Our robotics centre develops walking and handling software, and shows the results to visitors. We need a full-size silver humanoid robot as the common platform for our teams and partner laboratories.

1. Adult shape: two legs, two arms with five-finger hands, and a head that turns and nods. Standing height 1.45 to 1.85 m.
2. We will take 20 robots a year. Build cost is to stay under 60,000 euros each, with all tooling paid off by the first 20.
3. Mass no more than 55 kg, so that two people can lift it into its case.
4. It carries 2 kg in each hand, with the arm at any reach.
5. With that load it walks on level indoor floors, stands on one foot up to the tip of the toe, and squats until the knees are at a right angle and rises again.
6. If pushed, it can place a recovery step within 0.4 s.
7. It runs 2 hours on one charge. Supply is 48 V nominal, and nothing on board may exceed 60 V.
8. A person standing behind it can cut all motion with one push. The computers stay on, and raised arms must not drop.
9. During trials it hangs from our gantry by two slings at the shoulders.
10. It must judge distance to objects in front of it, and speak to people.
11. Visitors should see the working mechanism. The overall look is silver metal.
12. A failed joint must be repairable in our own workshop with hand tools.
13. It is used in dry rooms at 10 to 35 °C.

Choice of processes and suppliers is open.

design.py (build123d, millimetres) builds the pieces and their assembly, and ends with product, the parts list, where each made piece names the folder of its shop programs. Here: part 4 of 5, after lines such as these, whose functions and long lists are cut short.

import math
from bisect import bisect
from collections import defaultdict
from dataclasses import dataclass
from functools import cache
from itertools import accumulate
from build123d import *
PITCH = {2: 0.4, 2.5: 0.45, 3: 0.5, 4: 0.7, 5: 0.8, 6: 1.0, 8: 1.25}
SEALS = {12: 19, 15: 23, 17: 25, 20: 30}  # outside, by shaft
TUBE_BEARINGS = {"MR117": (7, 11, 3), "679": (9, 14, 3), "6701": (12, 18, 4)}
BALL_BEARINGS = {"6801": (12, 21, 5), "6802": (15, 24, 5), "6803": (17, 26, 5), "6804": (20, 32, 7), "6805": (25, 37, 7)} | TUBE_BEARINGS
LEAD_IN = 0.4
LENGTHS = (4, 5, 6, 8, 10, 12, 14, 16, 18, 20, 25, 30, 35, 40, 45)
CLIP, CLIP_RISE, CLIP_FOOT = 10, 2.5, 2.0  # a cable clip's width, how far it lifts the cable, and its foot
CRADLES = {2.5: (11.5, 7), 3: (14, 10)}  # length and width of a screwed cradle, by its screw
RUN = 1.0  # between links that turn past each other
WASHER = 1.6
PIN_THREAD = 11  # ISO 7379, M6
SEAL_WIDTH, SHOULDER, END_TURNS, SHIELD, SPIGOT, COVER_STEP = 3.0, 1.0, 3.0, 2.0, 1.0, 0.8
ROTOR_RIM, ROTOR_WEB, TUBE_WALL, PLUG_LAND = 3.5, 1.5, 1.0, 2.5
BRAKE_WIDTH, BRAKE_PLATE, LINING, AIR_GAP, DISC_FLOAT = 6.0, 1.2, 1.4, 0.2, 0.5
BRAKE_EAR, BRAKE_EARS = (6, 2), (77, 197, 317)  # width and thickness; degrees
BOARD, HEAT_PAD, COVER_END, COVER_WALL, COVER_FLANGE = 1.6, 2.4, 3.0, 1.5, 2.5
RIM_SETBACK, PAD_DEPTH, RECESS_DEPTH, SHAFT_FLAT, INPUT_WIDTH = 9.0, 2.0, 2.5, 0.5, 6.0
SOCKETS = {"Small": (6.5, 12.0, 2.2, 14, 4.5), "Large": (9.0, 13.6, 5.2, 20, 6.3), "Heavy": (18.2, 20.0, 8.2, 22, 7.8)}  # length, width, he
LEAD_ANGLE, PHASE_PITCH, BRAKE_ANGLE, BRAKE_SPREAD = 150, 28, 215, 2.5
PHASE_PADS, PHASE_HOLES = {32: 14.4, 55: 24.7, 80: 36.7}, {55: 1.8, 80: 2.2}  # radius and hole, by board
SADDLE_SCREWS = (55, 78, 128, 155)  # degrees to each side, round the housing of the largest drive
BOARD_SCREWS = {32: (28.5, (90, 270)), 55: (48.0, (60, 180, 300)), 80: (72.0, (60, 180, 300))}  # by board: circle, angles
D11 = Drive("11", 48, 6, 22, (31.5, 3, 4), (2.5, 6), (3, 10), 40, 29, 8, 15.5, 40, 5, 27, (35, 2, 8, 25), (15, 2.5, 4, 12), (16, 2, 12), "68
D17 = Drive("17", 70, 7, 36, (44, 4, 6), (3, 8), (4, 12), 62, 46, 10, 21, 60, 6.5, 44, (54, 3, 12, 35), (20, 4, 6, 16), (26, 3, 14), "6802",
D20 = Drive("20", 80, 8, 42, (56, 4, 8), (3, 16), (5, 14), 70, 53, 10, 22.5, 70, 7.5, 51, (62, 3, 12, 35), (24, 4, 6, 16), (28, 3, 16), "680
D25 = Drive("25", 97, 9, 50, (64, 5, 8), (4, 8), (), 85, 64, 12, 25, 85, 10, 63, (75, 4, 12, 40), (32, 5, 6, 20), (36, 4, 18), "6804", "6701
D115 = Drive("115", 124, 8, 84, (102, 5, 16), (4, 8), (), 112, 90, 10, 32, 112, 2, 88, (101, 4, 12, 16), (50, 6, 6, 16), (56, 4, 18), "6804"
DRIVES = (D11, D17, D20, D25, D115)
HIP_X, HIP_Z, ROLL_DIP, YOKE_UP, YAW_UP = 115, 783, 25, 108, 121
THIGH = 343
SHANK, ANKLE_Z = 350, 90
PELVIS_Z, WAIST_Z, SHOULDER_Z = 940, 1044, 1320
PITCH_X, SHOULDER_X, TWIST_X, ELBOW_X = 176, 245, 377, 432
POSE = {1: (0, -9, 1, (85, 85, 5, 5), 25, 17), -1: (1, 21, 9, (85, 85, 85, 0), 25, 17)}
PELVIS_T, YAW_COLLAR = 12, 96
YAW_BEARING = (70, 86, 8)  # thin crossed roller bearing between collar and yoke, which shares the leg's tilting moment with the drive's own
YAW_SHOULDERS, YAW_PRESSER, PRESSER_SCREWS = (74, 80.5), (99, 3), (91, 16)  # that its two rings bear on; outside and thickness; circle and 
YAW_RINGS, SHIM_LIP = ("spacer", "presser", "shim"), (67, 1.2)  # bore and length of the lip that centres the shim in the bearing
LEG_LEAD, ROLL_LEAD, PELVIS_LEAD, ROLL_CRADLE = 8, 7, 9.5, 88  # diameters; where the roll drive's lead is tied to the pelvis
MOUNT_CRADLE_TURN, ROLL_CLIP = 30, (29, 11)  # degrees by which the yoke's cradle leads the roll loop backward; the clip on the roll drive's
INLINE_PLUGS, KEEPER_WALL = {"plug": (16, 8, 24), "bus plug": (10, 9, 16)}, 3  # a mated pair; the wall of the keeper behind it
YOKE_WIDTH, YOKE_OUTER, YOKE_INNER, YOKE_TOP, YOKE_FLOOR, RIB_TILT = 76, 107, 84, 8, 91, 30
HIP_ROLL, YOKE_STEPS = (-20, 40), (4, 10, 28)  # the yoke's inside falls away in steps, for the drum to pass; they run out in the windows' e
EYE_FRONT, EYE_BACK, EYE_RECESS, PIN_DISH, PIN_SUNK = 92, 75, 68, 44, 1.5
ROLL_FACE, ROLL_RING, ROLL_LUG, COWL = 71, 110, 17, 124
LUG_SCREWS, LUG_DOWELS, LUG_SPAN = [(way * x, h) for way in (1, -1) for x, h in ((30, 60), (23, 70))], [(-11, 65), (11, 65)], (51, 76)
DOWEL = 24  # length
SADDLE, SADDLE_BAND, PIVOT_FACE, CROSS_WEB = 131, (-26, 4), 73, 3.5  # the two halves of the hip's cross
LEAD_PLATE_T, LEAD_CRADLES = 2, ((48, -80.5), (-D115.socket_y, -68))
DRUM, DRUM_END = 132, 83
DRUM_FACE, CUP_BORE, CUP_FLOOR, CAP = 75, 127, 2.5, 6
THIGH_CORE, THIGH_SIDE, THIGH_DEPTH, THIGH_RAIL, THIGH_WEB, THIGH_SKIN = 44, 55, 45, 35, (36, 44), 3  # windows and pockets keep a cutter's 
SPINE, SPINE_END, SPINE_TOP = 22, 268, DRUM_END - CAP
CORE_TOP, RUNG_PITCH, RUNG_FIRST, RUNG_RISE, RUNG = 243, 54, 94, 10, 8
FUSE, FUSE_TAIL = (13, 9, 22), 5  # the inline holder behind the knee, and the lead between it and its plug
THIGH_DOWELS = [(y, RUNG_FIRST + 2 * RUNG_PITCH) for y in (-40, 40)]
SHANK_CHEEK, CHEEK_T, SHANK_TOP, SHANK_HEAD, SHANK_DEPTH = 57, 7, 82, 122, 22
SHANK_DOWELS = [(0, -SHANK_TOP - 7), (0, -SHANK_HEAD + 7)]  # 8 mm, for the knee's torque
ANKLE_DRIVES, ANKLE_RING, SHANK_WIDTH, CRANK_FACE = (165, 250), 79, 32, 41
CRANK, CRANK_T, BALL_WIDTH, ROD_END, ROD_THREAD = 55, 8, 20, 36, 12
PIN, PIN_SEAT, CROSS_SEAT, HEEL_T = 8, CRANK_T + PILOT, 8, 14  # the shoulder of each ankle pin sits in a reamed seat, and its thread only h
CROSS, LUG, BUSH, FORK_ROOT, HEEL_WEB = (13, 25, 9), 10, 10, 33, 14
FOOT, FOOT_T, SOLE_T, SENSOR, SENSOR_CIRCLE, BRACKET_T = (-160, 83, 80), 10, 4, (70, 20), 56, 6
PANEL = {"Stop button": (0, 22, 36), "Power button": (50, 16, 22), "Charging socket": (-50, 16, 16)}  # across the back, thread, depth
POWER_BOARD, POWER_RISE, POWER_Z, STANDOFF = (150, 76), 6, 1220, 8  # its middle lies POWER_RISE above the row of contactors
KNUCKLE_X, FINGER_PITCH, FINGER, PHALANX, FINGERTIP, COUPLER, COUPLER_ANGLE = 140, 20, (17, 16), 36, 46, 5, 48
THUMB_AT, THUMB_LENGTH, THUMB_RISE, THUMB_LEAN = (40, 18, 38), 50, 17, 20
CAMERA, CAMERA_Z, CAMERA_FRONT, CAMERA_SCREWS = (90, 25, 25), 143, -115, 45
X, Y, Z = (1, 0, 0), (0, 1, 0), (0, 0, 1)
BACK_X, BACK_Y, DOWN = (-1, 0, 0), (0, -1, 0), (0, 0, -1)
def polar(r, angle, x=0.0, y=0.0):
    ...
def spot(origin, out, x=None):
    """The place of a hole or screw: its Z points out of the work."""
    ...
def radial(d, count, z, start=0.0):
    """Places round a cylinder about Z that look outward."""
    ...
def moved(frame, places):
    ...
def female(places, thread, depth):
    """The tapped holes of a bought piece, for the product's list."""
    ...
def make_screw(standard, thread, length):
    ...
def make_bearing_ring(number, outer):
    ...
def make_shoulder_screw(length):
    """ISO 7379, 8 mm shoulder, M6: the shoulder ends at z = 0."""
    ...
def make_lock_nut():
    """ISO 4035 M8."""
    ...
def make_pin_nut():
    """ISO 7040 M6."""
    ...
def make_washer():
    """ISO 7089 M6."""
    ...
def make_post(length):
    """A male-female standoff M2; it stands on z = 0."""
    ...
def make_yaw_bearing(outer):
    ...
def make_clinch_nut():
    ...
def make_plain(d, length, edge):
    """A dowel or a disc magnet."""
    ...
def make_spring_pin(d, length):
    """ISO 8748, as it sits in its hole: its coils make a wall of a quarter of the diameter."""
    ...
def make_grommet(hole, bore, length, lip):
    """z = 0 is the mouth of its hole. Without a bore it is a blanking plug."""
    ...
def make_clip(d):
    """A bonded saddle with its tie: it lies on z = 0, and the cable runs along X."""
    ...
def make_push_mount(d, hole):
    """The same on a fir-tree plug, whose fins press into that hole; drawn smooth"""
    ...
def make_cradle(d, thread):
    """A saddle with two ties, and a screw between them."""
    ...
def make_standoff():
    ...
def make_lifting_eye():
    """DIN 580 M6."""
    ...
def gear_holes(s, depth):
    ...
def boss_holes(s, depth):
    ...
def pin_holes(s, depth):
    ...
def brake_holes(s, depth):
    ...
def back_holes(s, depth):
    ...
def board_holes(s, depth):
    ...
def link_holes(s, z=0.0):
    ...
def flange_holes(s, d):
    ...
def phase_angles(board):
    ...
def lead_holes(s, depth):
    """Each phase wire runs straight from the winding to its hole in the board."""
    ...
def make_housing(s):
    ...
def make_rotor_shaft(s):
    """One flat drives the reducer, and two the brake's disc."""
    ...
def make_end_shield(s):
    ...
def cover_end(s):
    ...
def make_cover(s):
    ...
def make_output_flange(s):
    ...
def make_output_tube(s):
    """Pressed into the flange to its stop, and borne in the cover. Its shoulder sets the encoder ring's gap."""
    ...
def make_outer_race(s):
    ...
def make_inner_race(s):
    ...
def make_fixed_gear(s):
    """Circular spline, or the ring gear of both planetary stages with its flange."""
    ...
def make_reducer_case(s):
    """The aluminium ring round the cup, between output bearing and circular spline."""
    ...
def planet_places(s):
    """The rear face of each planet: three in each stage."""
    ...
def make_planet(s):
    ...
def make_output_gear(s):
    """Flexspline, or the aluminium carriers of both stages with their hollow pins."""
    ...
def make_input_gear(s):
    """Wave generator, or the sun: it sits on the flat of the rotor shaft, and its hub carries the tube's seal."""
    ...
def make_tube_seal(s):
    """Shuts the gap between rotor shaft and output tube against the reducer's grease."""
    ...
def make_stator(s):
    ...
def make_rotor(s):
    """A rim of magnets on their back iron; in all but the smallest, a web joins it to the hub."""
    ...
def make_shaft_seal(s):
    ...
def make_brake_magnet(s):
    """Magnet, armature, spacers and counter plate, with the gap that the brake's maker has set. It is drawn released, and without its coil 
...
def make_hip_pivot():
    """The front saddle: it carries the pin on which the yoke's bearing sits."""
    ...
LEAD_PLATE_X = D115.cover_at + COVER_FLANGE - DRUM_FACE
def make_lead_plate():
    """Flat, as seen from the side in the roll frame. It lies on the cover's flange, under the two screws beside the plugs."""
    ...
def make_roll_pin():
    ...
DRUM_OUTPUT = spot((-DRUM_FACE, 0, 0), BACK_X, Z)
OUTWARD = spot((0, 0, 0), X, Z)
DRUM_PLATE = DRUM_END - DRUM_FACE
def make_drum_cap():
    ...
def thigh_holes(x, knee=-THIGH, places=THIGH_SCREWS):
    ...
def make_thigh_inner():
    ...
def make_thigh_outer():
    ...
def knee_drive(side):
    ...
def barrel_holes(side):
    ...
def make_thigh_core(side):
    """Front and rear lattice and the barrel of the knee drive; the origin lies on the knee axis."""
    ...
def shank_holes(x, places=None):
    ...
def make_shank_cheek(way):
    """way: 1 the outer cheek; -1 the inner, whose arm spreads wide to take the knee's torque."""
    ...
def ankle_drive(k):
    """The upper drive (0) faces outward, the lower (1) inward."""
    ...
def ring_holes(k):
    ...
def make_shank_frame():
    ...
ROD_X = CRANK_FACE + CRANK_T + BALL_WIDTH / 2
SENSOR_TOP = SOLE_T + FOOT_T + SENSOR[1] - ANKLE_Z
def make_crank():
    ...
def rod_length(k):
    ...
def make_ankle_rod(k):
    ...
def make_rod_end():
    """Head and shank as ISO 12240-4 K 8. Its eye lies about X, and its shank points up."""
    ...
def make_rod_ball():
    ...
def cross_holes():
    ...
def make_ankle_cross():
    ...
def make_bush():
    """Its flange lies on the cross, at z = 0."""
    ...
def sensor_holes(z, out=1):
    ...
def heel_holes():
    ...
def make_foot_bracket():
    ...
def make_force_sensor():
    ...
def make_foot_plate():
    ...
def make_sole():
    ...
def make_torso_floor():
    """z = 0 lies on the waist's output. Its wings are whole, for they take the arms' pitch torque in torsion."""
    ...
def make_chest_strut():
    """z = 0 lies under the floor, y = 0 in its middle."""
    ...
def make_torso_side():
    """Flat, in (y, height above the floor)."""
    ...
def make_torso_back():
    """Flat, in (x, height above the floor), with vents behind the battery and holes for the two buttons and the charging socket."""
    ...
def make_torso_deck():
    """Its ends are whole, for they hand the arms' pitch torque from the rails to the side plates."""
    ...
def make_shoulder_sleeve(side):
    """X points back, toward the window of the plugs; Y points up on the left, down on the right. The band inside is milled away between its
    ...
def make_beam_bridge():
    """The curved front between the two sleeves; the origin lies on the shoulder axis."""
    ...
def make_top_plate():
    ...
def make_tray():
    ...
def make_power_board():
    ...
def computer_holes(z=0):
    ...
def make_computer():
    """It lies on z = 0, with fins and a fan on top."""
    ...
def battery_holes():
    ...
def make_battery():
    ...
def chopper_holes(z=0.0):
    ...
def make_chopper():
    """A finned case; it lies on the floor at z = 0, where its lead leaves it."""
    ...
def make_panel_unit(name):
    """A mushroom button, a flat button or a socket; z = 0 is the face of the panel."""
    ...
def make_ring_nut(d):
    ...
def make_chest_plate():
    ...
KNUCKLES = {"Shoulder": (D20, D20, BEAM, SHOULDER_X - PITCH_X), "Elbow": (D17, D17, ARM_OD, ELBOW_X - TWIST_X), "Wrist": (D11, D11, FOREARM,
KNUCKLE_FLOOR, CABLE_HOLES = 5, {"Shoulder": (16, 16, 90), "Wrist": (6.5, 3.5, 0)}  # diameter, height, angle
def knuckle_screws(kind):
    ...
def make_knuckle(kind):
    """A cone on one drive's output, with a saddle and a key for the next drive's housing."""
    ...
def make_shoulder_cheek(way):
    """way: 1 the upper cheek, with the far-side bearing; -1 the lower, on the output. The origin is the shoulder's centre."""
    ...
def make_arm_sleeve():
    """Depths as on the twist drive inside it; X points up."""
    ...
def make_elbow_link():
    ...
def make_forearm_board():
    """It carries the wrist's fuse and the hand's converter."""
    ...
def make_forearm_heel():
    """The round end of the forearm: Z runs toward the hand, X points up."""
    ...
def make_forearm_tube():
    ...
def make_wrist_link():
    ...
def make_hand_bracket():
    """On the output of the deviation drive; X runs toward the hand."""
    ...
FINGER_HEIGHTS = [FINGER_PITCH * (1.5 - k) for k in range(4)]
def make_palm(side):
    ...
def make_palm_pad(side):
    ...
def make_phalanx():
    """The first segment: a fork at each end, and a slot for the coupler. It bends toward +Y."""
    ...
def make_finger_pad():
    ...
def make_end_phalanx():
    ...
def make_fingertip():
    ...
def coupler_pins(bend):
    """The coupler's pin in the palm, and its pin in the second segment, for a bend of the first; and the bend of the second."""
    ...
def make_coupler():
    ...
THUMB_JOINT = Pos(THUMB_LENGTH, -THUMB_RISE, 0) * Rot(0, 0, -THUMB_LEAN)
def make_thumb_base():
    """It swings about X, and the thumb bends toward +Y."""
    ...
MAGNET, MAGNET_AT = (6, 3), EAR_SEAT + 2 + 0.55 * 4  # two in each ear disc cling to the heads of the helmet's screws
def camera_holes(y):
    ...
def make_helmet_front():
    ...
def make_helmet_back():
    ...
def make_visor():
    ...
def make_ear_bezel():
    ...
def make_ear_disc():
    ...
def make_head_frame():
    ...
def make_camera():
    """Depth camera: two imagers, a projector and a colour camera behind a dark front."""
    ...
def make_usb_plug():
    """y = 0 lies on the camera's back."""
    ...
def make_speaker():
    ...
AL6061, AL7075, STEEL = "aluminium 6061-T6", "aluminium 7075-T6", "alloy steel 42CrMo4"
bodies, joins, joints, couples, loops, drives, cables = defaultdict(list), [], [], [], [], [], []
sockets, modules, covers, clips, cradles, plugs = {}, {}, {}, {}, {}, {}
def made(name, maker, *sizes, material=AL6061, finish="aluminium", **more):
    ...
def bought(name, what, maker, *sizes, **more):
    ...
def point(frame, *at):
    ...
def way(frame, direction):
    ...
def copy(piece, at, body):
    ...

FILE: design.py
class Bench:
    """The steps that build one group. Places and directions are given in the frame that is set."""

    def __init__(self, name, frame=Location()):
        self.name, self.frame, self.steps = name, frame, []

    def step(self, names, direction, travel):
        self.steps.append({"put": names, **({"from": way(self.frame, direction), "travel": travel} if self.steps else {})})

    def put(self, piece, body, direction=Z, travel=60, at=Location(), join=None):
        name = copy(piece, self.frame * at, body)
        self.step([name], direction, travel)
        if join:
            joins.append([name, *join])
        return name

    def unit(self, parts, direction=Z, travel=60, at=Location()):
        """The parts (piece, body) or (piece, body, own place) of a bought unit go in together."""
        names = [copy(piece, self.frame * (own[0] if own else at), body) for piece, body, *own in parts]
        self.step(names, direction, travel)
        return names

    def bearing(self, number, outer, inner, direction, at, travel=40):
        return self.unit([(f"Bearing {number} outer", outer), (f"Bearing {number} inner", inner)], direction, travel, at)

    def fit(self, group, direction=Z, travel=120):
        self.steps.append({"group": group.name, "steps": group.steps})
        self.steps.append({"put": ["@" + group.name], **({"from": way(self.frame, direction), "travel": travel} if len(self.steps) > 1 else {})})

    def screw(self, standard, thread, room, spots, body):
        """The longest stock screw that goes into room, in each of the spots."""
        length = max(v for v in LENGTHS if v <= room + 1e-6)
        piece = f"{dict(ISO4762='Cap', ISO10642='Sunk', ISO7380='Button')[standard]} screw M{thread}x{length}"
        bought(piece, f"{standard} M{thread}x{length}", make_screw, standard, thread, length, finish="blackened steel")
        ways = defaultdict(list)
        for at in moved(self.frame, spots):
            ways[tuple(way(at, Z))].append(copy(piece, at, body))
        self.steps += [{"put": names, "from": list(direction), "travel": length + 2} for direction, names in ways.items()]
        return [name for names in ways.values() for name in names]

    def grommet(self, host, body, at, hole, bore, length, lip=0):
        """Lines the hole whose mouth is at, or shuts it."""
        what = "split-rubber grommet" if lip else "silicone cable sleeve" if bore else "rubber blanking plug"
        sizes = " x ".join(f"{v:g}" for v in (hole, bore, length) if v)
        piece = f"{what.split(' ', 1)[1].capitalize()} {sizes}"
        bought(piece, f"{what} {sizes}", make_grommet, hole, bore, length, lip, material="silicone" if "silicone" in what else "rubber", finish="black rubber")
        self.put(piece, body, way(at, Z), length + 2, at, (host, "press"))

    def clip(self, name, host, body, at, d):
        """Bonds a cable clip to the host; the cable runs along X of the place at."""
        bought(f"Cable clip {d}", f"tie mount {CLIP} x {CLIP} with its cable tie, drawn up to {d} mm", make_clip, d, material="PA6", finish="black plastic")
        self.put(f"Cable clip {d}", body, way(at, Z), 20, at, (host, "glue"))
        clips[name] = (body, point(self.frame * at, 0, 0, CLIP_RISE + d / 2), way(self.frame * at, X))

    def cover_clip(self, name, drive, offset, heading, d):
        """Bonds a clip to the end of the drive's cover, offset from its axis."""
        s, frame = modules[drive]
        end = self.frame.inverse() * frame * Pos(0, 0, -s.length)
        self.clip(name, covers[drive], sockets[drive][0], spot(end.position + offset, way(end, DOWN), heading), d)

    def cradle(self, name, body, at, d, thread=3, room=6):
        """Screws a cradle into the hole at; the cable runs along X of that place."""
        piece, (length, width) = f"Cable cradle {d} M{thread}", CRADLES[thread]
        bought(piece, f"tie cradle {length} x {width} for an M{thread} screw, with two cable ties drawn up to {d} mm", make_cradle, d, thread, material="PA6", finish="black plastic")
        self.put(piece, body, way(at, Z), 20, at)
        self.sunk(thread, CLIP_FOOT + room, [at * Pos(0, 0, CLIP_FOOT)], body)
        cradles[name] = [(body, point(self.frame * at, end * length / 2, 0, CLIP_RISE + d / 2), way(self.frame * at, X)) for end in (-1, 1)]

    def dowels(self, d, length, spots, body, host, coiled=False):
        """Presses a dowel or a coiled spring pin into the host through each of the spots, until it is flush there."""
        piece = f"{'Spring pin' if coiled else 'Dowel'} {d}x{length}"
        if coiled:
            bought(piece, f"heavy coiled spring pin, ISO 8748, {d} x {length}", make_spring_pin, d, length, material="spring steel")
        else:
            bought(piece, f"ISO2338 {d}x{length}", make_plain, d, length, d / 10)
        for at in spots:
            self.put(piece, body, way(at, Z), length + 2, at * Pos(0, 0, -length), (host, "press"))

    def posts(self, length, spots, body):
        """Screws a board's standoffs into the spots."""
        piece = f"Board post {length}"
        threads = [{"male": True, "d": 2, "pitch": PITCH[2], "from": [0, 0, 0], "to": [0, 0, -3]}, *female([Pos(0, 0, length)], 2, 5)]
        bought(piece, f"male-female standoff M2 x {length}", make_post, length, threads=threads, material="brass", finish="brass")
        self.step([copy(piece, self.frame * at, body) for at in spots], way(spots[0], Z), length + 5)

    def plug(self, *names, aside=None):
        """Pushes both plugs into each of these drives, which lie in their seats. aside: the side from which they come, if not straight."""
        for name in names:
            s, body, inlets = plugs[name]
            for inlet, at in inlets:
                joins.append([copy(f"{s.kind} plug", at, body), inlet, "press"])  # held by its contacts, and pulled by hand
                route = {"path": [way(at, (s.socket[3], 0, 0)), way(self.frame, aside)]} if aside else {"from": way(at, X), "travel": s.socket[0] + 2}
                self.steps.append({"put": [joins[-1][0]], **route})

    def cap(self, *sizes):
        self.screw("ISO4762", *sizes)

    def sunk(self, *sizes):
        self.screw("ISO10642", *sizes)

    def button(self, *sizes):
        return self.screw("ISO7380", *sizes)


def cable(d, *stops, finish="black rubber"):
    """stops: (body, point) or (body, point, direction); without a direction the cable runs smoothly through the point."""
    spots, through = [Vector(stop[1]) for stop in stops], []
    for k, (body, at, *given) in enumerate(stops):
        direction = Vector(given[0]) if given else sum(((q - p).normalized() for p, q in zip(spots[max(k - 1, 0) : k + 1], spots[max(k - 1, 0) + 1 : k + 2])), Vector())
        through.append([body, list(at), [round(v, 4) for v in direction.normalized()]])
    cables.append({"d": d, "finish": finish, "through": through})


def leave(name):
    """A cable from the drive's second plug."""
    body, _, at = sockets[name]
    return body, point(at, 0, 0, 0), way(at, X)


def enter(name):
    body, at, _ = sockets[name]
    return body, point(at, 0, 0, 0), way(at, BACK_X)


def reverse(stop):
    body, at, direction = stop
    return body, at, [-v for v in direction]


def aside(stops, direction, by):
    """The same stops, moved across the cable."""
    return [(body, [v + by * step for v, step in zip(at, direction)], heading) for body, at, heading in stops]


def through_shaft(name, out, end=-RECESS_DEPTH):
    """A lead that enters by the cover's grommet and runs free through the hollow shaft."""
    s, frame = modules[name]
    return [(body, point(frame, 0, 0, z), way(frame, Z)) for body, z in ((sockets[name][0], -cover_end(s) - 2), (out, end))]


def steel_ring(inside, outside, width):
    """Its grams."""
    return round(math.pi / 4 * (outside**2 - inside**2) * width * 0.00785)


def list_drive_pieces():
    for number, sizes in BALL_BEARINGS.items():
        what, more = ("greased ball bearing {}, {} x {} x {}".format(number, *sizes), dict(material="steel", finish="steel")) if number in TUBE_BEARINGS else (f"BEARING {number}", {})
        for side in ("outer", "inner"):
            bought(f"Bearing {number} {side}", what, make_bearing_ring, number, side == "outer", **more)
    for s in DRIVES:
        n, g, steel = s.name, s.grams, dict(material="steel", finish="steel")
        made(f"Housing {n}", make_housing, s)
        made(f"Rotor shaft {n}", make_rotor_shaft, s, material=STEEL, finish="steel")
        made(f"End shield {n}", make_end_shield, s)
        made(f"Drive cover {n}", make_cover, s, material=AL7075 if s.hub else AL6061)
        made(f"Output flange {n}", make_output_flange, s, material=AL7075)
        made(f"Output tube {n}", make_output_tube, s, material="stainless steel 420", finish="steel")
        motor = f"frameless brushless motor {s.stator[0]} x {s.stator[2]}, 48 V, {MOTORS[s.name]}"
        bought(f"Stator {n}", motor, make_stator, s, material="copper", finish="copper", grams=g[0])
        bought(f"Rotor {n}", motor, make_rotor, s, material="steel", finish="blackened steel", grams=g[1])
        reducer = f"{'two-stage planetary reducer' if s.planetary else 'long-cup strain wave reducer, size ' + n}, {s.ratio}:1, {s.rated} N m rated, {s.peak} N m peak, input to 6500 rpm"
        fixed, output, driver = gear_names(s)
        bought(fixed, reducer, make_fixed_gear, s, grams=g[2], **steel)
        light = dict(material=AL7075, finish="aluminium")
        bought(output, reducer, make_output_gear, s, grams=g[3], threads=female(boss_holes(s, s.front + s.web), s.boss[1], s.race_width - s.web + 1.3), **(light if s.planetary else steel))
        if s.planetary:
            bought("Planet wheel", reducer, make_planet, s, grams=g[7], **steel)
        else:
            bought(f"Reducer case {n}", reducer, make_reducer_case, s, grams=g[7], **light)
        bought(driver, reducer, make_input_gear, s, grams=g[4], **steel)
        roller = f"crossed roller bearing with lip seal, mounting and dowel holes, {s.race_bore} x {s.bore} x {s.race_width}"
        bought(f"Output bearing {n} outer", roller, make_outer_race, s, grams=g[5], **steel)
        bought(f"Output bearing {n} inner", roller, make_inner_race, s, grams=g[6], **steel)
        bought(f"Shaft seal {n}", f"rotary shaft seal {s.shaft} x {SEALS[s.shaft]} x {SEAL_WIDTH:g}", make_shaft_seal, s, material="rubber NBR", finish="black rubber", grams=1)
        bought(f"Tube seal {n}", f"rotary shaft seal {s.tube} x {s.tube_seal[0]} x {s.tube_seal[1]}", make_tube_seal, s, material="rubber NBR", finish="black rubber", grams=0.4)
        bought(f"Motor encoder ring {n}", f"two-track nonius magnet ring on a hub, {s.encoder_bore} x {s.encoder:g}", make_motor_encoder, s, material="ferrite", finish="dark grey plastic", grams=round(s.encoder**2 / 130))
        bought(f"Output encoder ring {n}", f"two-track nonius magnet ring, {s.tail} x {track(s) - 2:g}", make_output_encoder, s, material="ferrite", finish="dark grey plastic", grams=s.tube // 5)
        bought(f"Encoder reader {s.board}", f"read board {s.encoder:g} mm for two nonius rings, absolute, 3.3 V, SPI", make_encoder_reader, s, material="FR4", finish="green plastic", grams=s.tube // 5)
        if s.brake:
            brake = f"spring-applied brake {s.brake} mm with a preset gap and a sliding hub, 48 V 4 W, {round(1.2 * s.rated / s.ratio, 1)} N m"
            bought(f"Brake magnet {n}", brake, make_brake_magnet, s, material="steel", finish="blackened steel", grams=steel_ring(s.seat + 2, s.brake, BRAKE_WIDTH + 2 * BRAKE_PLATE))
            bought(f"Brake disc {n}", brake, make_brake_disc, s, grams=steel_ring(s.shaft - 5, s.brake - 8, LINING), **steel)
    bought("Driver board 32", "servo drive board 32 mm, 48 V 6 A, CAN, with two encoder inputs", make_driver_board, 32, material="FR4", finish="green plastic", grams=6)
    for d in BOARD_SCREWS:
        bought(f"Heat pad {d}", f"die-cut thermal gap pad for a {d} mm board, squeezed to {HEAT_PAD}", make_heat_pad, d, material="silicone", finish="grey rubber", grams=round(d * d / 2000, 1))
        if d > 32:
            made(f"Driver board {d}", make_driver_board, d, material="FR4", finish="green plastic")
    for kind, what, colour, grams in (("Heavy", "XT60 (2+4), 30 A, 60 A peak", "yellow", 3.5), ("Large", "XT30 (2+2), 15 A, 30 A peak", "yellow", 1.5), ("Small", "Pico-Lock 2 mm, four crimp contacts, 5.5 A", "white", 0.3)):
        bought(f"{kind} socket", f"keyed board socket {what}", make_socket, kind, material="PA6", finish=f"{colour} plastic", grams=grams)
        bought(f"{kind} plug", f"keyed cable plug {what}", make_plug, SOCKETS[kind], material="PA6", finish=f"{colour} plastic", grams=grams)


MOTORS = {
    "11": "0.1 N m at 1.7 A, peak 0.3 N m at 5 A, 9000 rpm",
    "17": "0.55 N m at 5 A, peak 1.6 N m at 15 A, 5000 rpm",
    "20": "0.8 N m at 9 A, peak 2.3 N m at 26 A, 6300 rpm",
    "25": "1.5 N m at 17 A, peak 4.5 N m at 50 A, 6200 rpm",
    "115": "4.2 N m at 17 A, peak 13.5 N m at 55 A, 2300 rpm",
}


def gear_names(s):
    return ("Ring gear", "Planet carrier", "Sun gear") if s.planetary else (f"Circular spline {s.name}", f"Flexspline {s.name}", f"Wave generator {s.name}")


def wire_motor(s, body, frame):
    """Three phase wires, from the winding through the end shield into their holes in the board, where they are soldered from behind."""
    for a in phase_angles(s.board):
        x, y = polar(PHASE_PADS[s.board], a)
        winding = ((*polar(s.stator[1] / 2 + 1.5, a), 4 - s.shield_at), (*polar(-1, a), -0.4)) if s.planetary else ((x, y, 2 - s.shield_at), DOWN)
        stops = [winding, ((x, y, -s.shield_at - 1), DOWN), ((x, y, -s.board_at), DOWN)]
        cable(s.lead, *[(body, point(frame, *at), way(frame, heading)) for at, heading in stops], finish="red plastic")


def build_drive(name, s, frame, case, out, span, speed, axis=None, brake=False, socket=0, output=None, powered=True, through=0, inlet=1, plate=None, tie=0, tie_turn=0):
    """One drive as a group, with its joint from the body case to the body out.

    socket: degrees from the flat to the two sockets; inlet: the side of the one that feeds it; output: the frame of the flange, if it stands turned;
    through: the cable that passes the hollow shaft, which the grommet grips; plate: a group that goes under the two cover screws beside the plugs;
    tie: a cable that is tied to the cover's hub, on the axis; tie_turn: degrees by which its mount is turned.
    The board stands on the end shield and is wired in the open; the cover goes on last.
    """
    n, rotor, b = s.name, name + " rotor", Bench(name + " drive", frame)
    rear, turn, clock = s.length + 20, Rot(0, 0, socket), frame.inverse() * (frame if output is None else output)
    fixed, driven, driver = gear_names(s)
    housing = b.put(f"Housing {n}", case)
    front = b.bearing(s.bearing, case, rotor, DOWN, Pos(0, 0, -s.motor_at))
    stator = b.put(f"Stator {n}", case, DOWN, join=(housing, "glue"))
    spindle = Bench(rotor, frame)
    shaft = spindle.put(f"Rotor shaft {n}", rotor)
    magnets = spindle.put(f"Rotor {n}", rotor, DOWN, join=(shaft, "glue"))
    back = spindle.bearing(s.bearing, case, rotor, DOWN, Pos(0, 0, -s.shield_at + SPIGOT - s.width))
    b.fit(spindle, DOWN, rear)
    shield = b.put(f"End shield {n}", case, DOWN, at=turn)
    joins.extend([ring, *seat] for ring, seat in zip(front + back, ((housing, "glue"), (shaft, "press"), (shield, "glue"), (shaft, "press"))))
    for at in lead_holes(s, s.cover_at):
        b.grommet(shield, case, turn * at, s.lead_bore, s.lead_bore - 1, SHIELD + SPIGOT)
    if brake:
        b.unit([(f"Brake magnet {n}", case, turn), (f"Brake disc {n}", rotor)], DOWN, 30)
        b.cap(2, BRAKE_EAR[1] + SHIELD + SPIGOT, moved(turn, brake_holes(s, s.cover_at + BRAKE_EAR[1])), case)
    b.put(f"Motor encoder ring {n}", rotor, DOWN, 20, join=(shaft, "glue"))
    b.put(f"Shaft seal {n}", case, join=(housing, "press"))
    gears = Bench(name + " reducer", frame)
    if s.planetary:
        _, flexspline, generator, mate, *_ = gears.unit([(fixed, case), (driven, out, clock), (driver, rotor), *[("Planet wheel", out, clock * at) for at in planet_places(s)[::-1]]])
        gears.put(f"Tube seal {n}", rotor, Z, 4, join=(generator, "press"))
        b.fit(gears, Z, 60)
    else:
        generator = gears.put(driver, rotor)
        gears.put(f"Tube seal {n}", rotor, Z, 10, join=(generator, "press"))
        b.fit(gears, Z, 60)
        _, _, flexspline = b.unit([(fixed, case), (f"Reducer case {n}", case), (driven, out, clock)])
        mate = flexspline
    joins.append([generator, shaft, "glue"])
    b.unit([(f"Output bearing {n} outer", case), (f"Output bearing {n} inner", out, clock)], Z, 30)
    b.cap(s.gear[1], s.gear[3], gear_holes(s, s.front + s.gear[1] + 0.5), case)
    hollow = Bench(name + " output", frame * clock)
    flange = hollow.put(f"Output flange {n}", out)
    tube = hollow.put(f"Output tube {n}", out, DOWN, 20, join=(flange, "press"))
    if through:
        hollow.grommet(flange, out, Pos(0, 0, -RECESS_DEPTH), s.tube_bore, s.tube_bore - 0.8, 6)
    b.fit(hollow, Z, rear)
    b.dowels(*s.pins[1:], moved(clock, pin_holes(s, RECESS_DEPTH)), out, flexspline, coiled=True)  # they give to the scatter of the bought parts' holes, and shear at three times the peak torque
    b.sunk(s.boss[1], s.boss[3], moved(clock, boss_holes(s, RECESS_DEPTH)), out)
    b.put(f"Output encoder ring {n}", out, DOWN, 20, join=(tube, "glue"))
    b.posts(s.post, moved(turn, board_holes(s, s.cover_at)), case)
    card, top = Bench(name + " board", frame * turn), Pos(0, 0, -s.board_at)
    board = card.put(f"Driver board {s.board}", case, at=Pos(0, 0, -s.board_at - BOARD))
    mouths = [top * Pos(s.mouth, side * inlet * s.socket_y) for side in (1, -1)]
    plugs[name] = (s, case, [(card.put(f"{s.kind} socket", case, Z, 10, at, (board, "solder")), card.frame * at) for at in mouths])
    sockets[name] = (case, *[card.frame * at * Pos(s.socket[3], 0, s.socket[2] / 2) for at in mouths])
    card.put(f"Encoder reader {s.board}", case, Z, 10, top, (board, "solder"))
    b.fit(card, DOWN, 30)
    b.cap(2, 5, moved(turn, board_holes(s, s.board_at + BOARD)), case)
    b.put(f"Heat pad {s.board}", case, DOWN, 10, turn * Pos(0, 0, -s.board_at - BOARD), (board, "glue"))
    lid = Bench(name + " cover", frame * turn)
    cover, end = lid.put(f"Drive cover {n}", case), cover_end(s)
    joins.append([lid.bearing(s.tube_bearing, case, out, Z, Pos(0, 0, -s.tube_end))[0], cover, "glue"])
    if through:
        lid.grommet(cover, case, spot((0, 0, -end), DOWN), s.cover_hole, through, end - s.tube_end - 0.5, 1.5)
    elif tie:
        bought("Push mount", f"fir-tree tie mount for a {s.cover_hole} mm hole, with its cable tie drawn up to {tie} mm", make_push_mount, tie, s.cover_hole, material="PA6", finish="black plastic")
        heading = (*polar(-1, tie_turn), 0)
        lid.put("Push mount", case, DOWN, 10, spot((0, 0, -end), DOWN, heading), (cover, "press"))
        clips[name] = (case, point(lid.frame, 0, 0, -end - CLIP_RISE - tie / 2), way(lid.frame, heading))
    else:
        lid.grommet(cover, case, spot((0, 0, LEAD_IN - end), DOWN), s.cover_hole, 0, PLUG_LAND - 1)
    b.fit(lid, DOWN, 30)
    modules[name], covers[name] = (s, frame), cover
    wire_motor(s, case, lid.frame)
    if brake:
        for a in (BRAKE_ANGLE - BRAKE_SPREAD, BRAKE_ANGLE + BRAKE_SPREAD):
            cable(1, *[(case, point(lid.frame, *polar(s.brake / 2 + r, a), -z)) for r, z in ((0, s.cover_at + 2), (2, s.encoder_at - 1), (2, s.board_at))], finish="blue plastic")
    screws = moved(turn, back_holes(s, s.cover_at + COVER_FLANGE))
    if plate:
        b.fit(plate, DOWN, 50)
        b.cap(s.back[0], s.back[1] + LEAD_PLATE_T, [screws.pop(k) * Pos(0, 0, LEAD_PLATE_T) for k in (0, -1)], case)
    b.cap(*s.back, screws, case)
    axis = way(frame, Z) if axis is None else list(axis)
    joints.append({"name": name, "type": "hinge", "on": case, "moves": out, "at": point(frame, 0, 0, -s.front), "axis": axis, **({"range": list(span)} if span else {})})
    joints.append({"name": rotor, "type": "hinge", "on": case, "moves": rotor, "at": point(frame, 0, 0, -s.motor_at), "axis": axis})
    couples.append({"follows": rotor, "drive": name, "ratio": s.ratio if s.planetary else -s.ratio, "between": [generator, mate], "unit": True})
    b.motor, b.housing, b.cover = [stator, magnets], housing, cover
    if powered:
        drives.append({"joint": name, "by": b.motor, "rated": s.rated, "peak": s.peak, "speed": round(math.degrees(speed)), "brake": brake})
    return b


def list_link_pieces():
    strong, nylon = dict(material=AL7075), dict(material="PA12")
    for name, maker in (("Pelvis plate", make_pelvis_plate), ("Hip yoke", make_hip_yoke), ("Roll mount", make_roll_mount), ("Hip cross", make_hip_cross), ("Hip pivot", make_hip_pivot), ("Thigh inner", make_thigh_inner), ("Thigh outer", make_thigh_outer), ("Shank frame", make_shank_frame), ("Crank", make_crank), ("Foot bracket", make_foot_bracket), ("Foot plate", make_foot_plate)):
        made(name, maker, **strong)
    for name, maker in (("Waist housing", make_waist_housing), ("Roll cowl", make_roll_cowl), ("Drum cap", make_drum_cap), ("Torso floor", make_torso_floor), ("Chest strut", make_chest_strut), ("Torso deck", make_torso_deck), ("Beam bridge", make_beam_bridge), ("Top plate", make_top_plate), ("Arm sleeve", make_arm_sleeve), ("Elbow link", make_elbow_link), ("Forearm heel", make_forearm_heel), ("Forearm tube", make_forearm_tube), ("Wrist link", make_wrist_link), ("Hand bracket", make_hand_bracket), ("Head frame", make_head_frame)):
        made(name, maker)
    for name, maker in (("Torso side", make_torso_side), ("Torso back", make_torso_back), ("Tray", make_tray), ("Hip lead plate", make_lead_plate)):
        made(name, maker, material="aluminium 5052-H32")
    for side, hand in SIDES.items():
        made(f"Thigh core {hand}", make_thigh_core, side, **strong)
        made(f"Shoulder sleeve {hand}", make_shoulder_sleeve, side)
        made(f"Shank cheek {'outer' if side > 0 else 'inner'}", make_shank_cheek, side, **strong)
        made(f"Shoulder cheek {'upper' if side > 0 else 'lower'}", make_shoulder_cheek, side, **strong)
    for kind in YAW_RINGS:
        made(f"Yaw {kind}", make_yaw_ring, kind, **strong)
    for kind in KNUCKLES:
        made(f"{kind} knuckle", make_knuckle, kind)
    for k, name in enumerate(RODS):
        made(name, make_ankle_rod, k, threads=[{"male": True, "d": 8, "pitch": PITCH[8], "from": [0, 0, a], "to": [0, 0, b]} for a, b in ((0, ROD_THREAD + 6), (rod_length(k), rod_length(k) - ROD_THREAD - 6))], **strong)
    made("Roll pin", make_roll_pin, material=AL7075, finish="#4a4038 paint")
    made("Ankle cross", make_ankle_cross, material=STEEL, finish="blackened steel")
    made("Sole", make_sole, material="rubber NR", finish="black rubber")
    made("Power board", make_power_board, material="FR4", finish="white plastic")
    made("Forearm board", make_forearm_board, material="FR4", finish="green plastic")
    made("Chest plate", make_chest_plate, finish="white paint", **nylon)
    made("Yaw cap", make_yaw_cap, finish="#39404d paint", **nylon)
    made("Ear bezel", make_ear_bezel, finish="#201a18 paint", **nylon)
    for name, sizes in INLINE_PLUGS.items():
        made(f"{name.capitalize()} keeper", make_keeper, *sizes, finish="black plastic", **nylon)
    made("Visor", make_visor, material="resin", finish="black plastic")
    for name, maker in (("Helmet front", make_helmet_front), ("Helmet back", make_helmet_back), ("Ear disc", make_ear_disc)):
        made(name, maker, finish="silver paint", **nylon)

    steel = dict(material="steel", finish="steel")
    for length in (20, 30, 50):
        bought(f"Shoulder screw {length}", f"shoulder screw ISO 7379 8 x {length}, M6", make_shoulder_screw, length, threads=[{"male": True, "d": 6, "pitch": 1, "from": [0, 0, 0], "to": [0, 0, -PIN_THREAD]}], **steel)
    rod_end = "rod end with misalignment spacers, 8 mm bore, M8 female, tilts 35 degrees"
    bought("Rod end", rod_end, make_rod_end, threads=female([Pos(0, 0, ROD_END)], 8, ROD_THREAD + 4), material=AL7075, finish="aluminium")
    bought("Rod ball", rod_end, make_rod_ball, **steel)
    bought("Lock nut", "ISO4035 M8", make_lock_nut)
    bought("Pin nut", "ISO7040 M6", make_pin_nut)
    bought("Washer", "ISO7089 M6", make_washer)
    for name, grams in (("outer", 55), ("inner", 45)):
        bought(f"Yaw bearing {name}", "thin crossed roller bearing RA7008, {} x {} x {}, C0 9.8 kN".format(*YAW_BEARING), make_yaw_bearing, name == "outer", grams=grams, **steel)
    bought("Clinch nut", "CLINCH M3", make_clinch_nut)
    bought("Dowel", f"ISO2338 6x{DOWEL}", make_plain, 6, DOWEL, 0.6)
    bought("Magnet", "MAGNET {}x{}".format(*MAGNET), make_plain, *MAGNET, 0.15)
    bought("Standoff", f"STANDOFF M3x{STANDOFF}", make_standoff)
    bought("Bush", "flanged plain bearing 8 x 10 x 11, PTFE-lined bronze", make_bush, material="phosphor bronze", finish="bronze")
    bought("Lifting eye", "lifting eye bolt DIN 580 M6", make_lifting_eye, threads=[{"male": True, "d": 6, "pitch": 1, "from": [0, 0, 0], "to": [0, 0, -13]}], **steel)
    bought("Force sensor", "six-axis force sensor 70 x 20, 2600 N, 120 N m, 48 V, CAN", make_force_sensor, threads=female(sensor_holes(SENSOR[1]) + sensor_holes(0, -1), 4, 7), material="aluminium", finish="aluminium", grams=180)
    bought("Pelvis hub", "inertial unit with a CAN hub, in a terminal box with glands for two 48 V 40 A feeds, two outlets fused at 30 A and three at 15 A", make_pelvis_hub, threads=female(hub_holes(0), 4, 8), material="aluminium", finish="black paint", grams=220)
    bought("Battery", "lithium battery pack 13S3P, 48 V 15 Ah, 60 A, with protection, thermistor, on/off and charging leads, and threaded inserts", make_battery, threads=female(battery_holes(), 4, 8), material="ABS", finish="#9a9ca0 plastic", grams=3000)
    for name, what in (("Motion computer", "x86 control computer with CAN ports, three 5 V inputs, a relay output, Ethernet and fan, 18 to 60 V 35 W"), ("Vision computer", "AI computer with Ethernet, audio output and fan, 18 to 60 V 60 W")):
        bought(name, what, make_computer, threads=female(computer_holes(), 3, 6), material="aluminium", finish="aluminium", grams=280)
    for name, what, material, finish, grams in (
        ("Stop button", "emergency stop button 22 mm, latching, normally closed, 60 V 6 A", "PA6", "red plastic", 26),
        ("Power button", "latching push button 16 mm, 60 V 1 A", "stainless steel", "steel", 12),
        ("Charging socket", "keyed two-pole panel socket 16 mm, 60 V 5 A", "zinc", "steel", 9),
    ):
        _, d, depth = PANEL[name]
        thread = {"d": d, "pitch": 1, "from": [0, 0, 0]}
        bought(name, what, make_panel_unit, name, threads=[{"male": True, **thread, "to": [0, 0, -depth]}], material=material, finish=finish, grams=grams)
        bought(f"Ring nut {d}", f"ring nut M{d} x 1", make_ring_nut, d, threads=[{"male": False, **thread, "to": [0, 0, -4]}], material="PA6", finish="black plastic")
    bought("Inline plug", "pair of XT60 plugs, 30 A, 60 A peak", make_inline_plug, *INLINE_PLUGS["plug"], material="PA6", finish="yellow plastic", grams=7)
    bought("Inline bus plug", "pair of XT30 plugs, for a CAN pair", make_inline_plug, *INLINE_PLUGS["bus plug"], material="PA6", finish="yellow plastic", grams=2)
    bought("Inline fuse", "inline holder with a mini blade fuse, 15 A 58 V", make_inline_plug, *FUSE, material="PA6", finish="black plastic", grams=5)
    bought("Brake chopper", "shunt regulator with its resistor and a normally closed 100 C thermal switch, on at 56.5 V, 20 A, 500 J a stop, 25 W steady", make_chopper, threads=female(chopper_holes(), 3, 7), material="aluminium", finish="black paint", grams=60)
    bought("Camera plug", "USB Type-C plug of the camera's lead", make_usb_plug, material="PA6", finish="black plastic", grams=2)
    bought("Camera", "stereo depth camera 90 x 25 x 25, USB 5 V 3.5 W", make_camera, threads=female(camera_holes(CAMERA_FRONT + CAMERA[2]), 3, 5.5), material="aluminium", finish="black plastic", grams=72)
    bought("Speaker", "loudspeaker 36 mm, 4 ohm 3 W", make_speaker, material="steel", finish="black plastic", grams=10)
    hand, white, black = "five-finger hand with six linear servos and its driver, 24 V 2 A, CAN", dict(material="PA6", finish="white plastic"), dict(material="rubber", finish="black rubber")
    for side, name in SIDES.items():
        bought(f"Palm {name}", hand, make_palm, side, threads=female(moved(spot((0, 0, 0), BACK_X, Z), link_holes(D11)), 3, 7), grams=370, **white)
        bought(f"Palm pad {name}", hand, make_palm_pad, side, grams=40, **black)
    bought("Phalanx", hand, make_phalanx, grams=9, **white)
    bought("Finger pad", hand, make_finger_pad, grams=1.3, **black)
    bought("End phalanx", hand, make_end_phalanx, grams=6, **white)
    bought("Fingertip", hand, make_fingertip, grams=4.5, **black)
    bought("Finger coupler", hand, make_coupler, **steel)
    bought("Thumb base", hand, make_thumb_base, material="PA6", finish="black plastic", grams=24)


SIDES = {1: "left", -1: "right"}
FINGERS = ("index", "middle", "ring", "little")
RODS = ("Long ankle rod", "Short ankle rod")
frames = {}


def hinge(name, on, moves, frame, axis, span=None, kind="hinge", **more):
    joints.append({"name": name, "type": kind, "on": on, "moves": moves, "at": point(frame, 0, 0, 0), "axis": way(frame, axis), **({"range": span} if span else {}), **more})


def pin(bench, length, at, body):
    return bench.put(f"Shoulder screw {length}", body, way(at, Z), length + PIN_THREAD + 2, at)


def pin_nut(bench, at, body):
    """Washer and nut on the thread of an ankle pin; Z of the place points along the thread."""
    bench.put("Washer", body, way(at, Z), 12, at)
    bench.put("Pin nut", body, way(at, Z), 12, at * Pos(0, 0, WASHER))


def ball_pin(bench, face, body):
    """Puts a rod's pin through its seat from behind; face: where the ball will lie."""
    pin(bench, 30, face * Rot(180, 0, 0) * Pos(0, 0, PIN_SEAT - 30), body)


def build_foot(side, ankle):
    foot = f"{SIDES[side]} foot"
    b = Bench(foot, ankle)
    bracket = b.put("Foot bracket", foot)
    for at in cross_holes()[1]:
        b.put("Bush", foot, way(at, DOWN), 12, at, (bracket, "press"))
    for at in heel_holes():
        ball_pin(b, at, foot)
    b.put("Force sensor", foot, DOWN, 20, Pos(0, 0, SENSOR_TOP - SENSOR[1]))
    b.cap(4, BRACKET_T + 6.5, sensor_holes(SENSOR_TOP + BRACKET_T), foot)
    tread = Bench(f"{foot} plate", ankle * Pos(0, 0, SOLE_T - ANKLE_Z))
    plate = tread.put("Foot plate", foot)
    tread.clip(foot, plate, foot, spot((0, SENSOR[0] / 2 + CLIP, FOOT_T), Z, BACK_Y), 5)
    b.fit(tread, DOWN, 20)
    b.sunk(4, FOOT_T + 6.5, sensor_holes(SOLE_T - ANKLE_Z, -1), foot)
    b.put("Sole", foot, DOWN, 20, Pos(0, 0, -ANKLE_Z), (plate, "glue"))
    return b

def build_shank(side, knee):
    """knee: the frame on the knee axis whose X points outward."""
    hand = SIDES[side]
    shank, cross, foot = f"{hand} shank", f"{hand} ankle cross", f"{hand} foot"
    ankle = frames[foot] = Pos(side * HIP_X, 0, ANKLE_Z)
    b, motors, cranks = Bench(shank, knee), [], []
    frame = b.host = b.put("Shank frame", shank)
    b.clip(shank, frame, shank, spot((SHANK_CHEEK - 9, side * SHANK_DEPTH, -SHANK_TOP - 10), (0, side, 0), BACK_X), 5)  # leads the cable across, between the folded thigh and the raised crank
    for at in moved(Pos(0, 0, -SHANK), cross_holes()[0]):
        b.put("Bush", shank, way(at, DOWN), 12, at, (frame, "press"))
    for k, level in enumerate(("upper", "lower")):
        crank, out = f"{hand} {level} crank", (-side if k else side, 0, 0)
        output = ankle * spot((out[0] * CRANK_FACE, 0, SHANK - ANKLE_DRIVES[k]), out, Y)
        drive = build_drive(crank, D17, knee * ankle_drive(k), shank, crank, None, 5, X, socket=90 - 90 * side, output=output, powered=False, inlet=out[0])
        b.frame = knee
        b.fit(drive, (-1 if k else 1, 0, 0), 100)
        b.sunk(3, (ANKLE_RING - D17.bore) / 2, ring_holes(k), shank)
        b.frame = output
        arm = Bench(crank, output)
        arm.put("Crank", crank)
        ball_pin(arm, Pos(CRANK, 0, CRANK_T), crank)
        b.fit(arm, Z, 30)
        b.sunk(4, CRANK_T + D17.flange, link_holes(D17, CRANK_T), crank)
        motors.append(drive.motor)
        cranks.append((crank, out))
    b.frame = ankle
    b.put("Ankle cross", cross, DOWN, 40)
    fork = spot((side * (CROSS[0] + 1 + LUG + 1), 0, 0), (side, 0, 0))
    pin(b, 50, fork * Rot(180, 0, 0), cross)
    pin_nut(b, fork, cross)
    b.fit(build_foot(side, ankle), DOWN, 60)
    for at in cross_holes()[1]:
        pin(b, 20, at * Pos(0, 0, -CROSS_SEAT), cross)
    hinge(f"{hand} ankle pitch", shank, cross, ankle, X, [-30, 45])
    hinge(f"{hand} ankle roll", cross, foot, ankle, (0, -side, 0), [-25, 25])
    for k, (crank, out) in enumerate(cranks):
        body, top = crank.replace("crank", "rod"), SHANK - ANKLE_DRIVES[k]
        rod = Bench(body, ankle * Pos(out[0] * ROD_X, CRANK, 0))
        rod.put(RODS[k], body, at=Pos(0, 0, ROD_END - ROD_THREAD))
        for end, holder, away in ((Location(), foot, DOWN), (Pos(0, 0, top) * Rot(180, 0, 0), crank, Z)):
            rod.put("Lock nut", body, away, 20, end * Pos(0, 0, ROD_END))
            rod.unit([("Rod end", body), ("Rod ball", holder)], away, 20, end)
        b.fit(rod, out, 35)
        for z, holder in ((0, foot), (top, crank)):
            pin_nut(b, spot((out[0] * (ROD_X + BALL_WIDTH / 2), CRANK, z), out), holder)
        hinge(body, crank, body, rod.frame * Pos(0, 0, top), X, {"tilt": [-35, 35], "lean": [-35, 35], "turn": [-90, 90]}, "ball")
        loops.append({"between": [body, foot], "type": "ball", "at": point(rod.frame, 0, 0, 0), "axis": list(X)})
    b.plug(*[crank for crank, _ in cranks])
    # The controller keeps each crank within 65 degrees of level by its own encoder, short of the toggle: this allows full roll up to 30 degrees of pitch, and 15 degrees of roll at 45.
    # Both motors turn together for pitch, and against each other for roll; each axis names one of them, and their torque is shared
    for joint, other, motor in zip(("pitch", "roll"), ("roll", "pitch"), motors):
        drives.append({"joint": f"{hand} ankle {joint}", "by": motor, "with": f"{hand} ankle {other}", "rated": 2 * D17.rated, "peak": 2 * D17.peak, "speed": round(math.degrees(5)), "brake": False})
    return b


def knee_fuse(hand, end=0):
    """It stands on the lead that leaves the knee. end: -1 its inlet, 0 its middle, 1 its outlet."""
    _, (x, y, z), _ = leave(f"{hand} knee")
    return x, y, z + FUSE_TAIL + (1 + end) * FUSE[2] / 2


def build_lead_plate(side, roll):
    """The same plate serves both hips; its nuts go in from the drive's side."""
    b, cross = Bench(f"{SIDES[side]} lead plate", roll), f"{SIDES[side]} hip cross"
    plate = b.put("Hip lead plate", cross, at=spot((side * (LEAD_PLATE_X + LEAD_PLATE_T / 2) - LEAD_PLATE_T / 2, 0, 0), X, Y))
    for y, z in LEAD_CRADLES:
        b.put("Clinch nut", cross, (-side, 0, 0), 5, spot((side * LEAD_PLATE_X, y, z), (-side, 0, 0)), (plate, "press"))
    return b


def build_leg(side):
    hand = SIDES[side]
    yoke, cross, thigh, shank = (f"{hand} {link}" for link in ("hip yoke", "hip cross", "thigh", "shank"))
    centre = frames[yoke] = frames[cross] = frames[thigh] = Pos(side * HIP_X, 0, HIP_Z)
    roll, outward = centre * ROLL_FRAME, centre * Rot(0, 0, 90 - 90 * side)
    saddle, knee = roll * Rot(0, 90 - 90 * side, 0), outward * Pos(0, 0, -THIGH)
    far = OUTWARD * Pos(0, 0, SHANK_CHEEK)

    leg = Bench(f"{hand} leg", outward)
    hip = Bench(f"{hand} hip", saddle)
    rolling = build_drive(f"{hand} hip roll", D25, roll * ROLL_DRIVE, yoke, cross, HIP_ROLL, 8, way(roll, (0, -side, 0)), socket=-90 * side, output=saddle * ROLL_OUTPUT, inlet=side)
    hip.fit(rolling)
    hip.put("Hip cross", cross, BACK_Y, 30)
    hip.cap(5, CROSS_WEB + D25.flange, cross_seats(), cross)
    pitching = build_drive(f"{hand} hip pitch", D115, saddle * PITCH_DRIVE, cross, thigh, (-30, 110), 12, BACK_X, socket=90 * side, output=outward * DRUM_OUTPUT, inlet=-side, plate=build_lead_plate(side, roll))
    hip.fit(pitching, BACK_Y, 90)
    hip.put("Hip pivot", cross, BACK_Y, 50)
    hip.sunk(4, (SADDLE - D115.od) / 2 + 7, saddle_holes(SADDLE_SCREWS), cross)
    joins.append([hip.bearing(D115.hub, thigh, cross, X, far)[1], pitching.cover, "glue"])
    hip.frame = roll
    leg.mount = hip.put("Roll mount", yoke, Y, 110)
    hip.sunk(4, (ROLL_RING - D25.bore) / 2, mount_holes(), yoke)
    hip.put("Roll cowl", yoke, Y, 80, ROLL_DRIVE, (rolling.housing, "glue"))
    hip.cover_clip(f"{hand} hip roll", f"{hand} hip roll", (side * ROLL_CLIP[0], 0, ROLL_CLIP[1]), (side, 0, -2), ROLL_LEAD)
    hip.plug(f"{hand} hip roll", f"{hand} hip pitch")
    for name, (y, z), heading in zip(("inlet", "outlet"), LEAD_CRADLES, (BACK_Y, DOWN)):
        hip.cradle(f"{hand} hip {name}", cross, spot((side * (LEAD_PLATE_X + LEAD_PLATE_T), y, z), (side, 0, 0), heading), LEG_LEAD, room=4)
    leg.fit(hip)

    leg.put("Thigh inner", thigh, BACK_X, 50)
    leg.cap(5, DRUM_PLATE - 5 + D115.flange, moved(DRUM_OUTPUT, link_holes(D115, DRUM_PLATE - 5)), thigh)
    core = Bench(f"{hand} knee", centre * Pos(0, 0, -THIGH))
    barrel = core.put(f"Thigh core {hand}", thigh)
    bending = build_drive(f"{hand} knee", D115, core.frame * knee_drive(side), thigh, shank, (0, 130), 12, X, inlet=-side)
    core.fit(bending, (-side, 0, 0), 140)
    core.sunk(4, (SADDLE - D115.od) / 2 + 7, barrel_holes(side), thigh)
    core.plug(f"{hand} knee", aside=(side * THIGH_SIDE, 0, 0))
    core.put("Inline fuse", thigh, (side, 0, 0), THIGH_SIDE, core.frame.inverse() * Pos(*knee_fuse(hand)))
    core.frame = knee
    joins.append([core.bearing(D115.hub, shank, thigh, X, far)[1], bending.cover, "glue"])
    leg.fit(core, X, 180)
    leg.dowels(4, 18, thigh_holes(-THIGH_SIDE, places=THIGH_DOWELS), thigh, barrel)
    leg.cap(4, THIGH_SIDE - THIGH_CORE - 4 + 9, thigh_holes(-THIGH_SIDE + 4), thigh)
    spine = Bench(f"{thigh} side", outward)
    cup = spine.put("Thigh outer", thigh)
    spine.clip(thigh, cup, thigh, spot((SPINE_TOP - 2, 0, -CORE_TOP + 43), BACK_X, DOWN), 8)
    leg.fit(spine, X, 50)
    leg.dowels(4, 18, thigh_holes(THIGH_SIDE, places=THIGH_DOWELS), thigh, barrel)
    leg.cap(4, THIGH_SIDE - THIGH_CORE - 4 + 9, thigh_holes(THIGH_SIDE - 4), thigh)
    leg.put("Drum cap", thigh, X, 20, OUTWARD * Pos(0, 0, DRUM_END - CAP), (cup, "glue"))

    leg.frame = knee
    leg.put("Shank cheek inner", shank, BACK_X, 50)
    leg.cap(5, DRUM_PLATE - 5 + D115.flange, moved(DRUM_OUTPUT, link_holes(D115, DRUM_PLATE - 5)), shank)
    lower = build_shank(side, knee)
    leg.fit(lower, DOWN, 80)
    leg.dowels(8, 18, shank_holes(-SHANK_CHEEK - CHEEK_T, SHANK_DOWELS), shank, lower.host)
    leg.sunk(6, CHEEK_T + 12, shank_holes(-SHANK_CHEEK - CHEEK_T), shank)
    cup = leg.put("Shank cheek outer", shank, X, 50)
    leg.dowels(8, 18, shank_holes(SHANK_CHEEK + CHEEK_T, SHANK_DOWELS), shank, lower.host)
    leg.sunk(6, CHEEK_T + 12, shank_holes(SHANK_CHEEK + CHEEK_T), shank)
    leg.put("Drum cap", shank, X, 20, OUTWARD * Pos(0, 0, DRUM_END - CAP), (cup, "glue"))
    return leg


def fit_leg(bench, side):
    """Yaw drive, yaw bearing and yoke go into the pelvis from below, each while its screws are in the open; then the whole leg goes into the yoke."""
    hand = SIDES[side]
    yoke, cross, centre = f"{hand} hip yoke", f"{hand} hip cross", Pos(side * HIP_X, 0, HIP_Z)
    yaw = build_drive(f"{hand} hip yaw", D20, centre * YOKE_FACE, "pelvis", yoke, (-45, 45), 8, (0, 0, side), socket=90 * side, inlet=-1)
    yaw.put("Yaw cap", "pelvis", DOWN, 30, Rot(0, 0, 90 * side), (yaw.cover, "glue"))
    bench.frame = Pos(0, 0, PELVIS_Z)
    bench.fit(yaw, DOWN, 130)
    bench.sunk(3, (YAW_COLLAR - D20.bore) / 2, collar_holes(side), "pelvis")
    bench.plug(f"{hand} hip yaw")

    bench.frame, top = centre, YAW_UP - RUN
    bottom, thick = top - YAW_BEARING[2], YAW_UP - YOKE_UP + YOKE_TOP - 4
    bench.put("Yaw spacer", "pelvis", DOWN, 30, Pos(0, 0, top))
    race = Bench(f"{hand} yaw bearing", centre)
    race.unit([("Yaw bearing outer", "pelvis"), ("Yaw bearing inner", yoke)], at=Pos(0, 0, bottom))
    race.put("Yaw shim", yoke, Z, 10, Pos(0, 0, top))
    bench.fit(race, DOWN, 20)
    bench.put("Yaw presser", "pelvis", DOWN, 20, Pos(0, 0, bottom - YAW_PRESSER[1]))
    bench.sunk(3, YAW_PRESSER[1] + 7, presser_holes(bottom - YAW_PRESSER[1]), "pelvis")
    fork = bench.put("Hip yoke", yoke, DOWN, 30)
    bench.cap(4, thick + D20.flange, moved(YOKE_FACE, link_holes(D20, thick)), yoke)

    leg = build_leg(side)
    bench.frame = centre * ROLL_FRAME
    bench.fit(leg, DOWN, 160)
    for at in lug_holes(LUG_FACE + ROLL_LUG - DOWEL, LUG_DOWELS):
        bench.put("Dowel", yoke, Y, DOWEL + 2, at, (leg.mount, "press"))
    bench.cap(5, ROLL_LUG + 8, lug_holes(LUG_FACE + ROLL_LUG), yoke)
    joins.append([bench.bearing("6805", yoke, cross, BACK_Y, EYE * Pos(0, 0, EYE_FRONT - 5 - BALL_BEARINGS["6805"][2]))[0], fork, "glue"])
    bench.cradle(yoke, yoke, mount_cradle(side), LEG_LEAD)
    bench.put("Roll pin", cross, BACK_Y, 30, EYE)
    bench.sunk(6, EYE_FRONT - 1 - PIN_SUNK - D115.od / 2, [EYE * Pos(0, 0, EYE_FRONT - 1 - PIN_SUNK)], cross)


def build_finger(name, on, holder, frame, bend):
    """The parts of a finger whose first pin is Z of frame; holder: the copy that carries it."""
    fixed, moving, second = coupler_pins(bend)
    first, joint = frame * Rot(0, 0, bend), frame * Pos(*polar(PHALANX, bend)) * Rot(0, 0, second)
    coupler = frame * Pos(*fixed) * Rot(0, 0, math.degrees(math.atan2(moving[1] - fixed[1], moving[0] - fixed[0])))
    parts = [copy(piece, at, body) for piece, at, body in (("Phalanx", first, name), ("Finger pad", first, name), ("End phalanx", joint, name + " tip"), ("Fingertip", joint, name + " tip"), ("Finger coupler", coupler, name + " coupler"))]
    hinge(name, on, name, frame, Z, [-bend, 85 - bend])
    hinge(name + " tip", name, name + " tip", joint, Z)
    hinge(name + " coupler", on, name + " coupler", coupler, Z)
    loops.append({"between": [name + " coupler", name + " tip"], "at": point(frame, *moving, 0), "axis": way(frame, Z)})
    drives.append({"joint": name, "by": [holder, parts[0]], "rated": 0.8, "peak": 1.0, "speed": 90, "brake": True})
    return parts


def build_hand(side, frame):
    """frame: on the hand's flange, X toward the fingers and Z up."""
    hand, bends, swing, thumb = SIDES[side], *POSE[side][3:]
    body = f"{hand} hand"
    inward = frame * Rot(180 * (side > 0), 0, 0)  # Y toward the palm's side
    palm = copy(f"Palm {SIDES[side]}", frame, body)
    parts = [palm, copy(f"Palm pad {SIDES[side]}", frame, body)]
    for finger, z, bend in zip(FINGERS, FINGER_HEIGHTS, bends):
        parts += build_finger(f"{hand} {finger} finger", body, palm, inward * Pos(KNUCKLE_X, 0, -side * z), bend)
    x, y, z = THUMB_AT
    root = inward * Pos(x, y, -side * z) * Rot(side * (90 + swing), 0, 0)
    parts.append(copy("Thumb base", root, f"{hand} thumb base"))
    hinge(f"{hand} thumb swing", body, f"{hand} thumb base", root, (side, 0, 0), [-swing, 70 - swing])
    drives.append({"joint": f"{hand} thumb swing", "by": [palm, parts[-1]], "rated": 0.8, "peak": 1.0, "speed": 90, "brake": True})
    return parts + build_finger(f"{hand} thumb", f"{hand} thumb base", parts[-1], root * THUMB_JOINT, thumb)


def build_knuckle(kind, name, frame, body, drive, outlet=None, d=0):
    """A knuckle with the drive that it carries, as a group. outlet: the way in which the cable, of diameter d, leaves it by a grommet that grips it."""
    b, (driver, s, od, _) = Bench(name, frame), KNUCKLES[kind]
    cone = b.put(f"{kind} knuckle", body)
    if outlet:
        hole, *place = CABLE_HOLES[kind]
        mouth = max(radial(od - 2, 2, *place), key=lambda at: Vector(way(frame * at, Z)).dot(Vector(outlet)))
        b.grommet(cone, body, mouth, hole, d, (od - driver.flange_d) / 2 + 1)
    b.fit(drive, Z, 50)
    b.cap(s.pad[0], KNUCKLE_FLOOR + 2 * s.pad[0] - 0.5, knuckle_screws(kind), body)
    return b


def fit_knuckle(bench, kind, group, frame, body):
    driver, _, od, _ = KNUCKLES[kind]
    bench.frame = frame
    bench.fit(group, Z, 30)
    bench.sunk(driver.rim[0], (od - driver.flange_d) / 2 + 1.5 * driver.rim[0] + 1, flange_holes(driver, od), body)


def shoulder_frame(side):
    return spot((side * PITCH_X, 0, SHOULDER_Z), (side, 0, 0), Z)
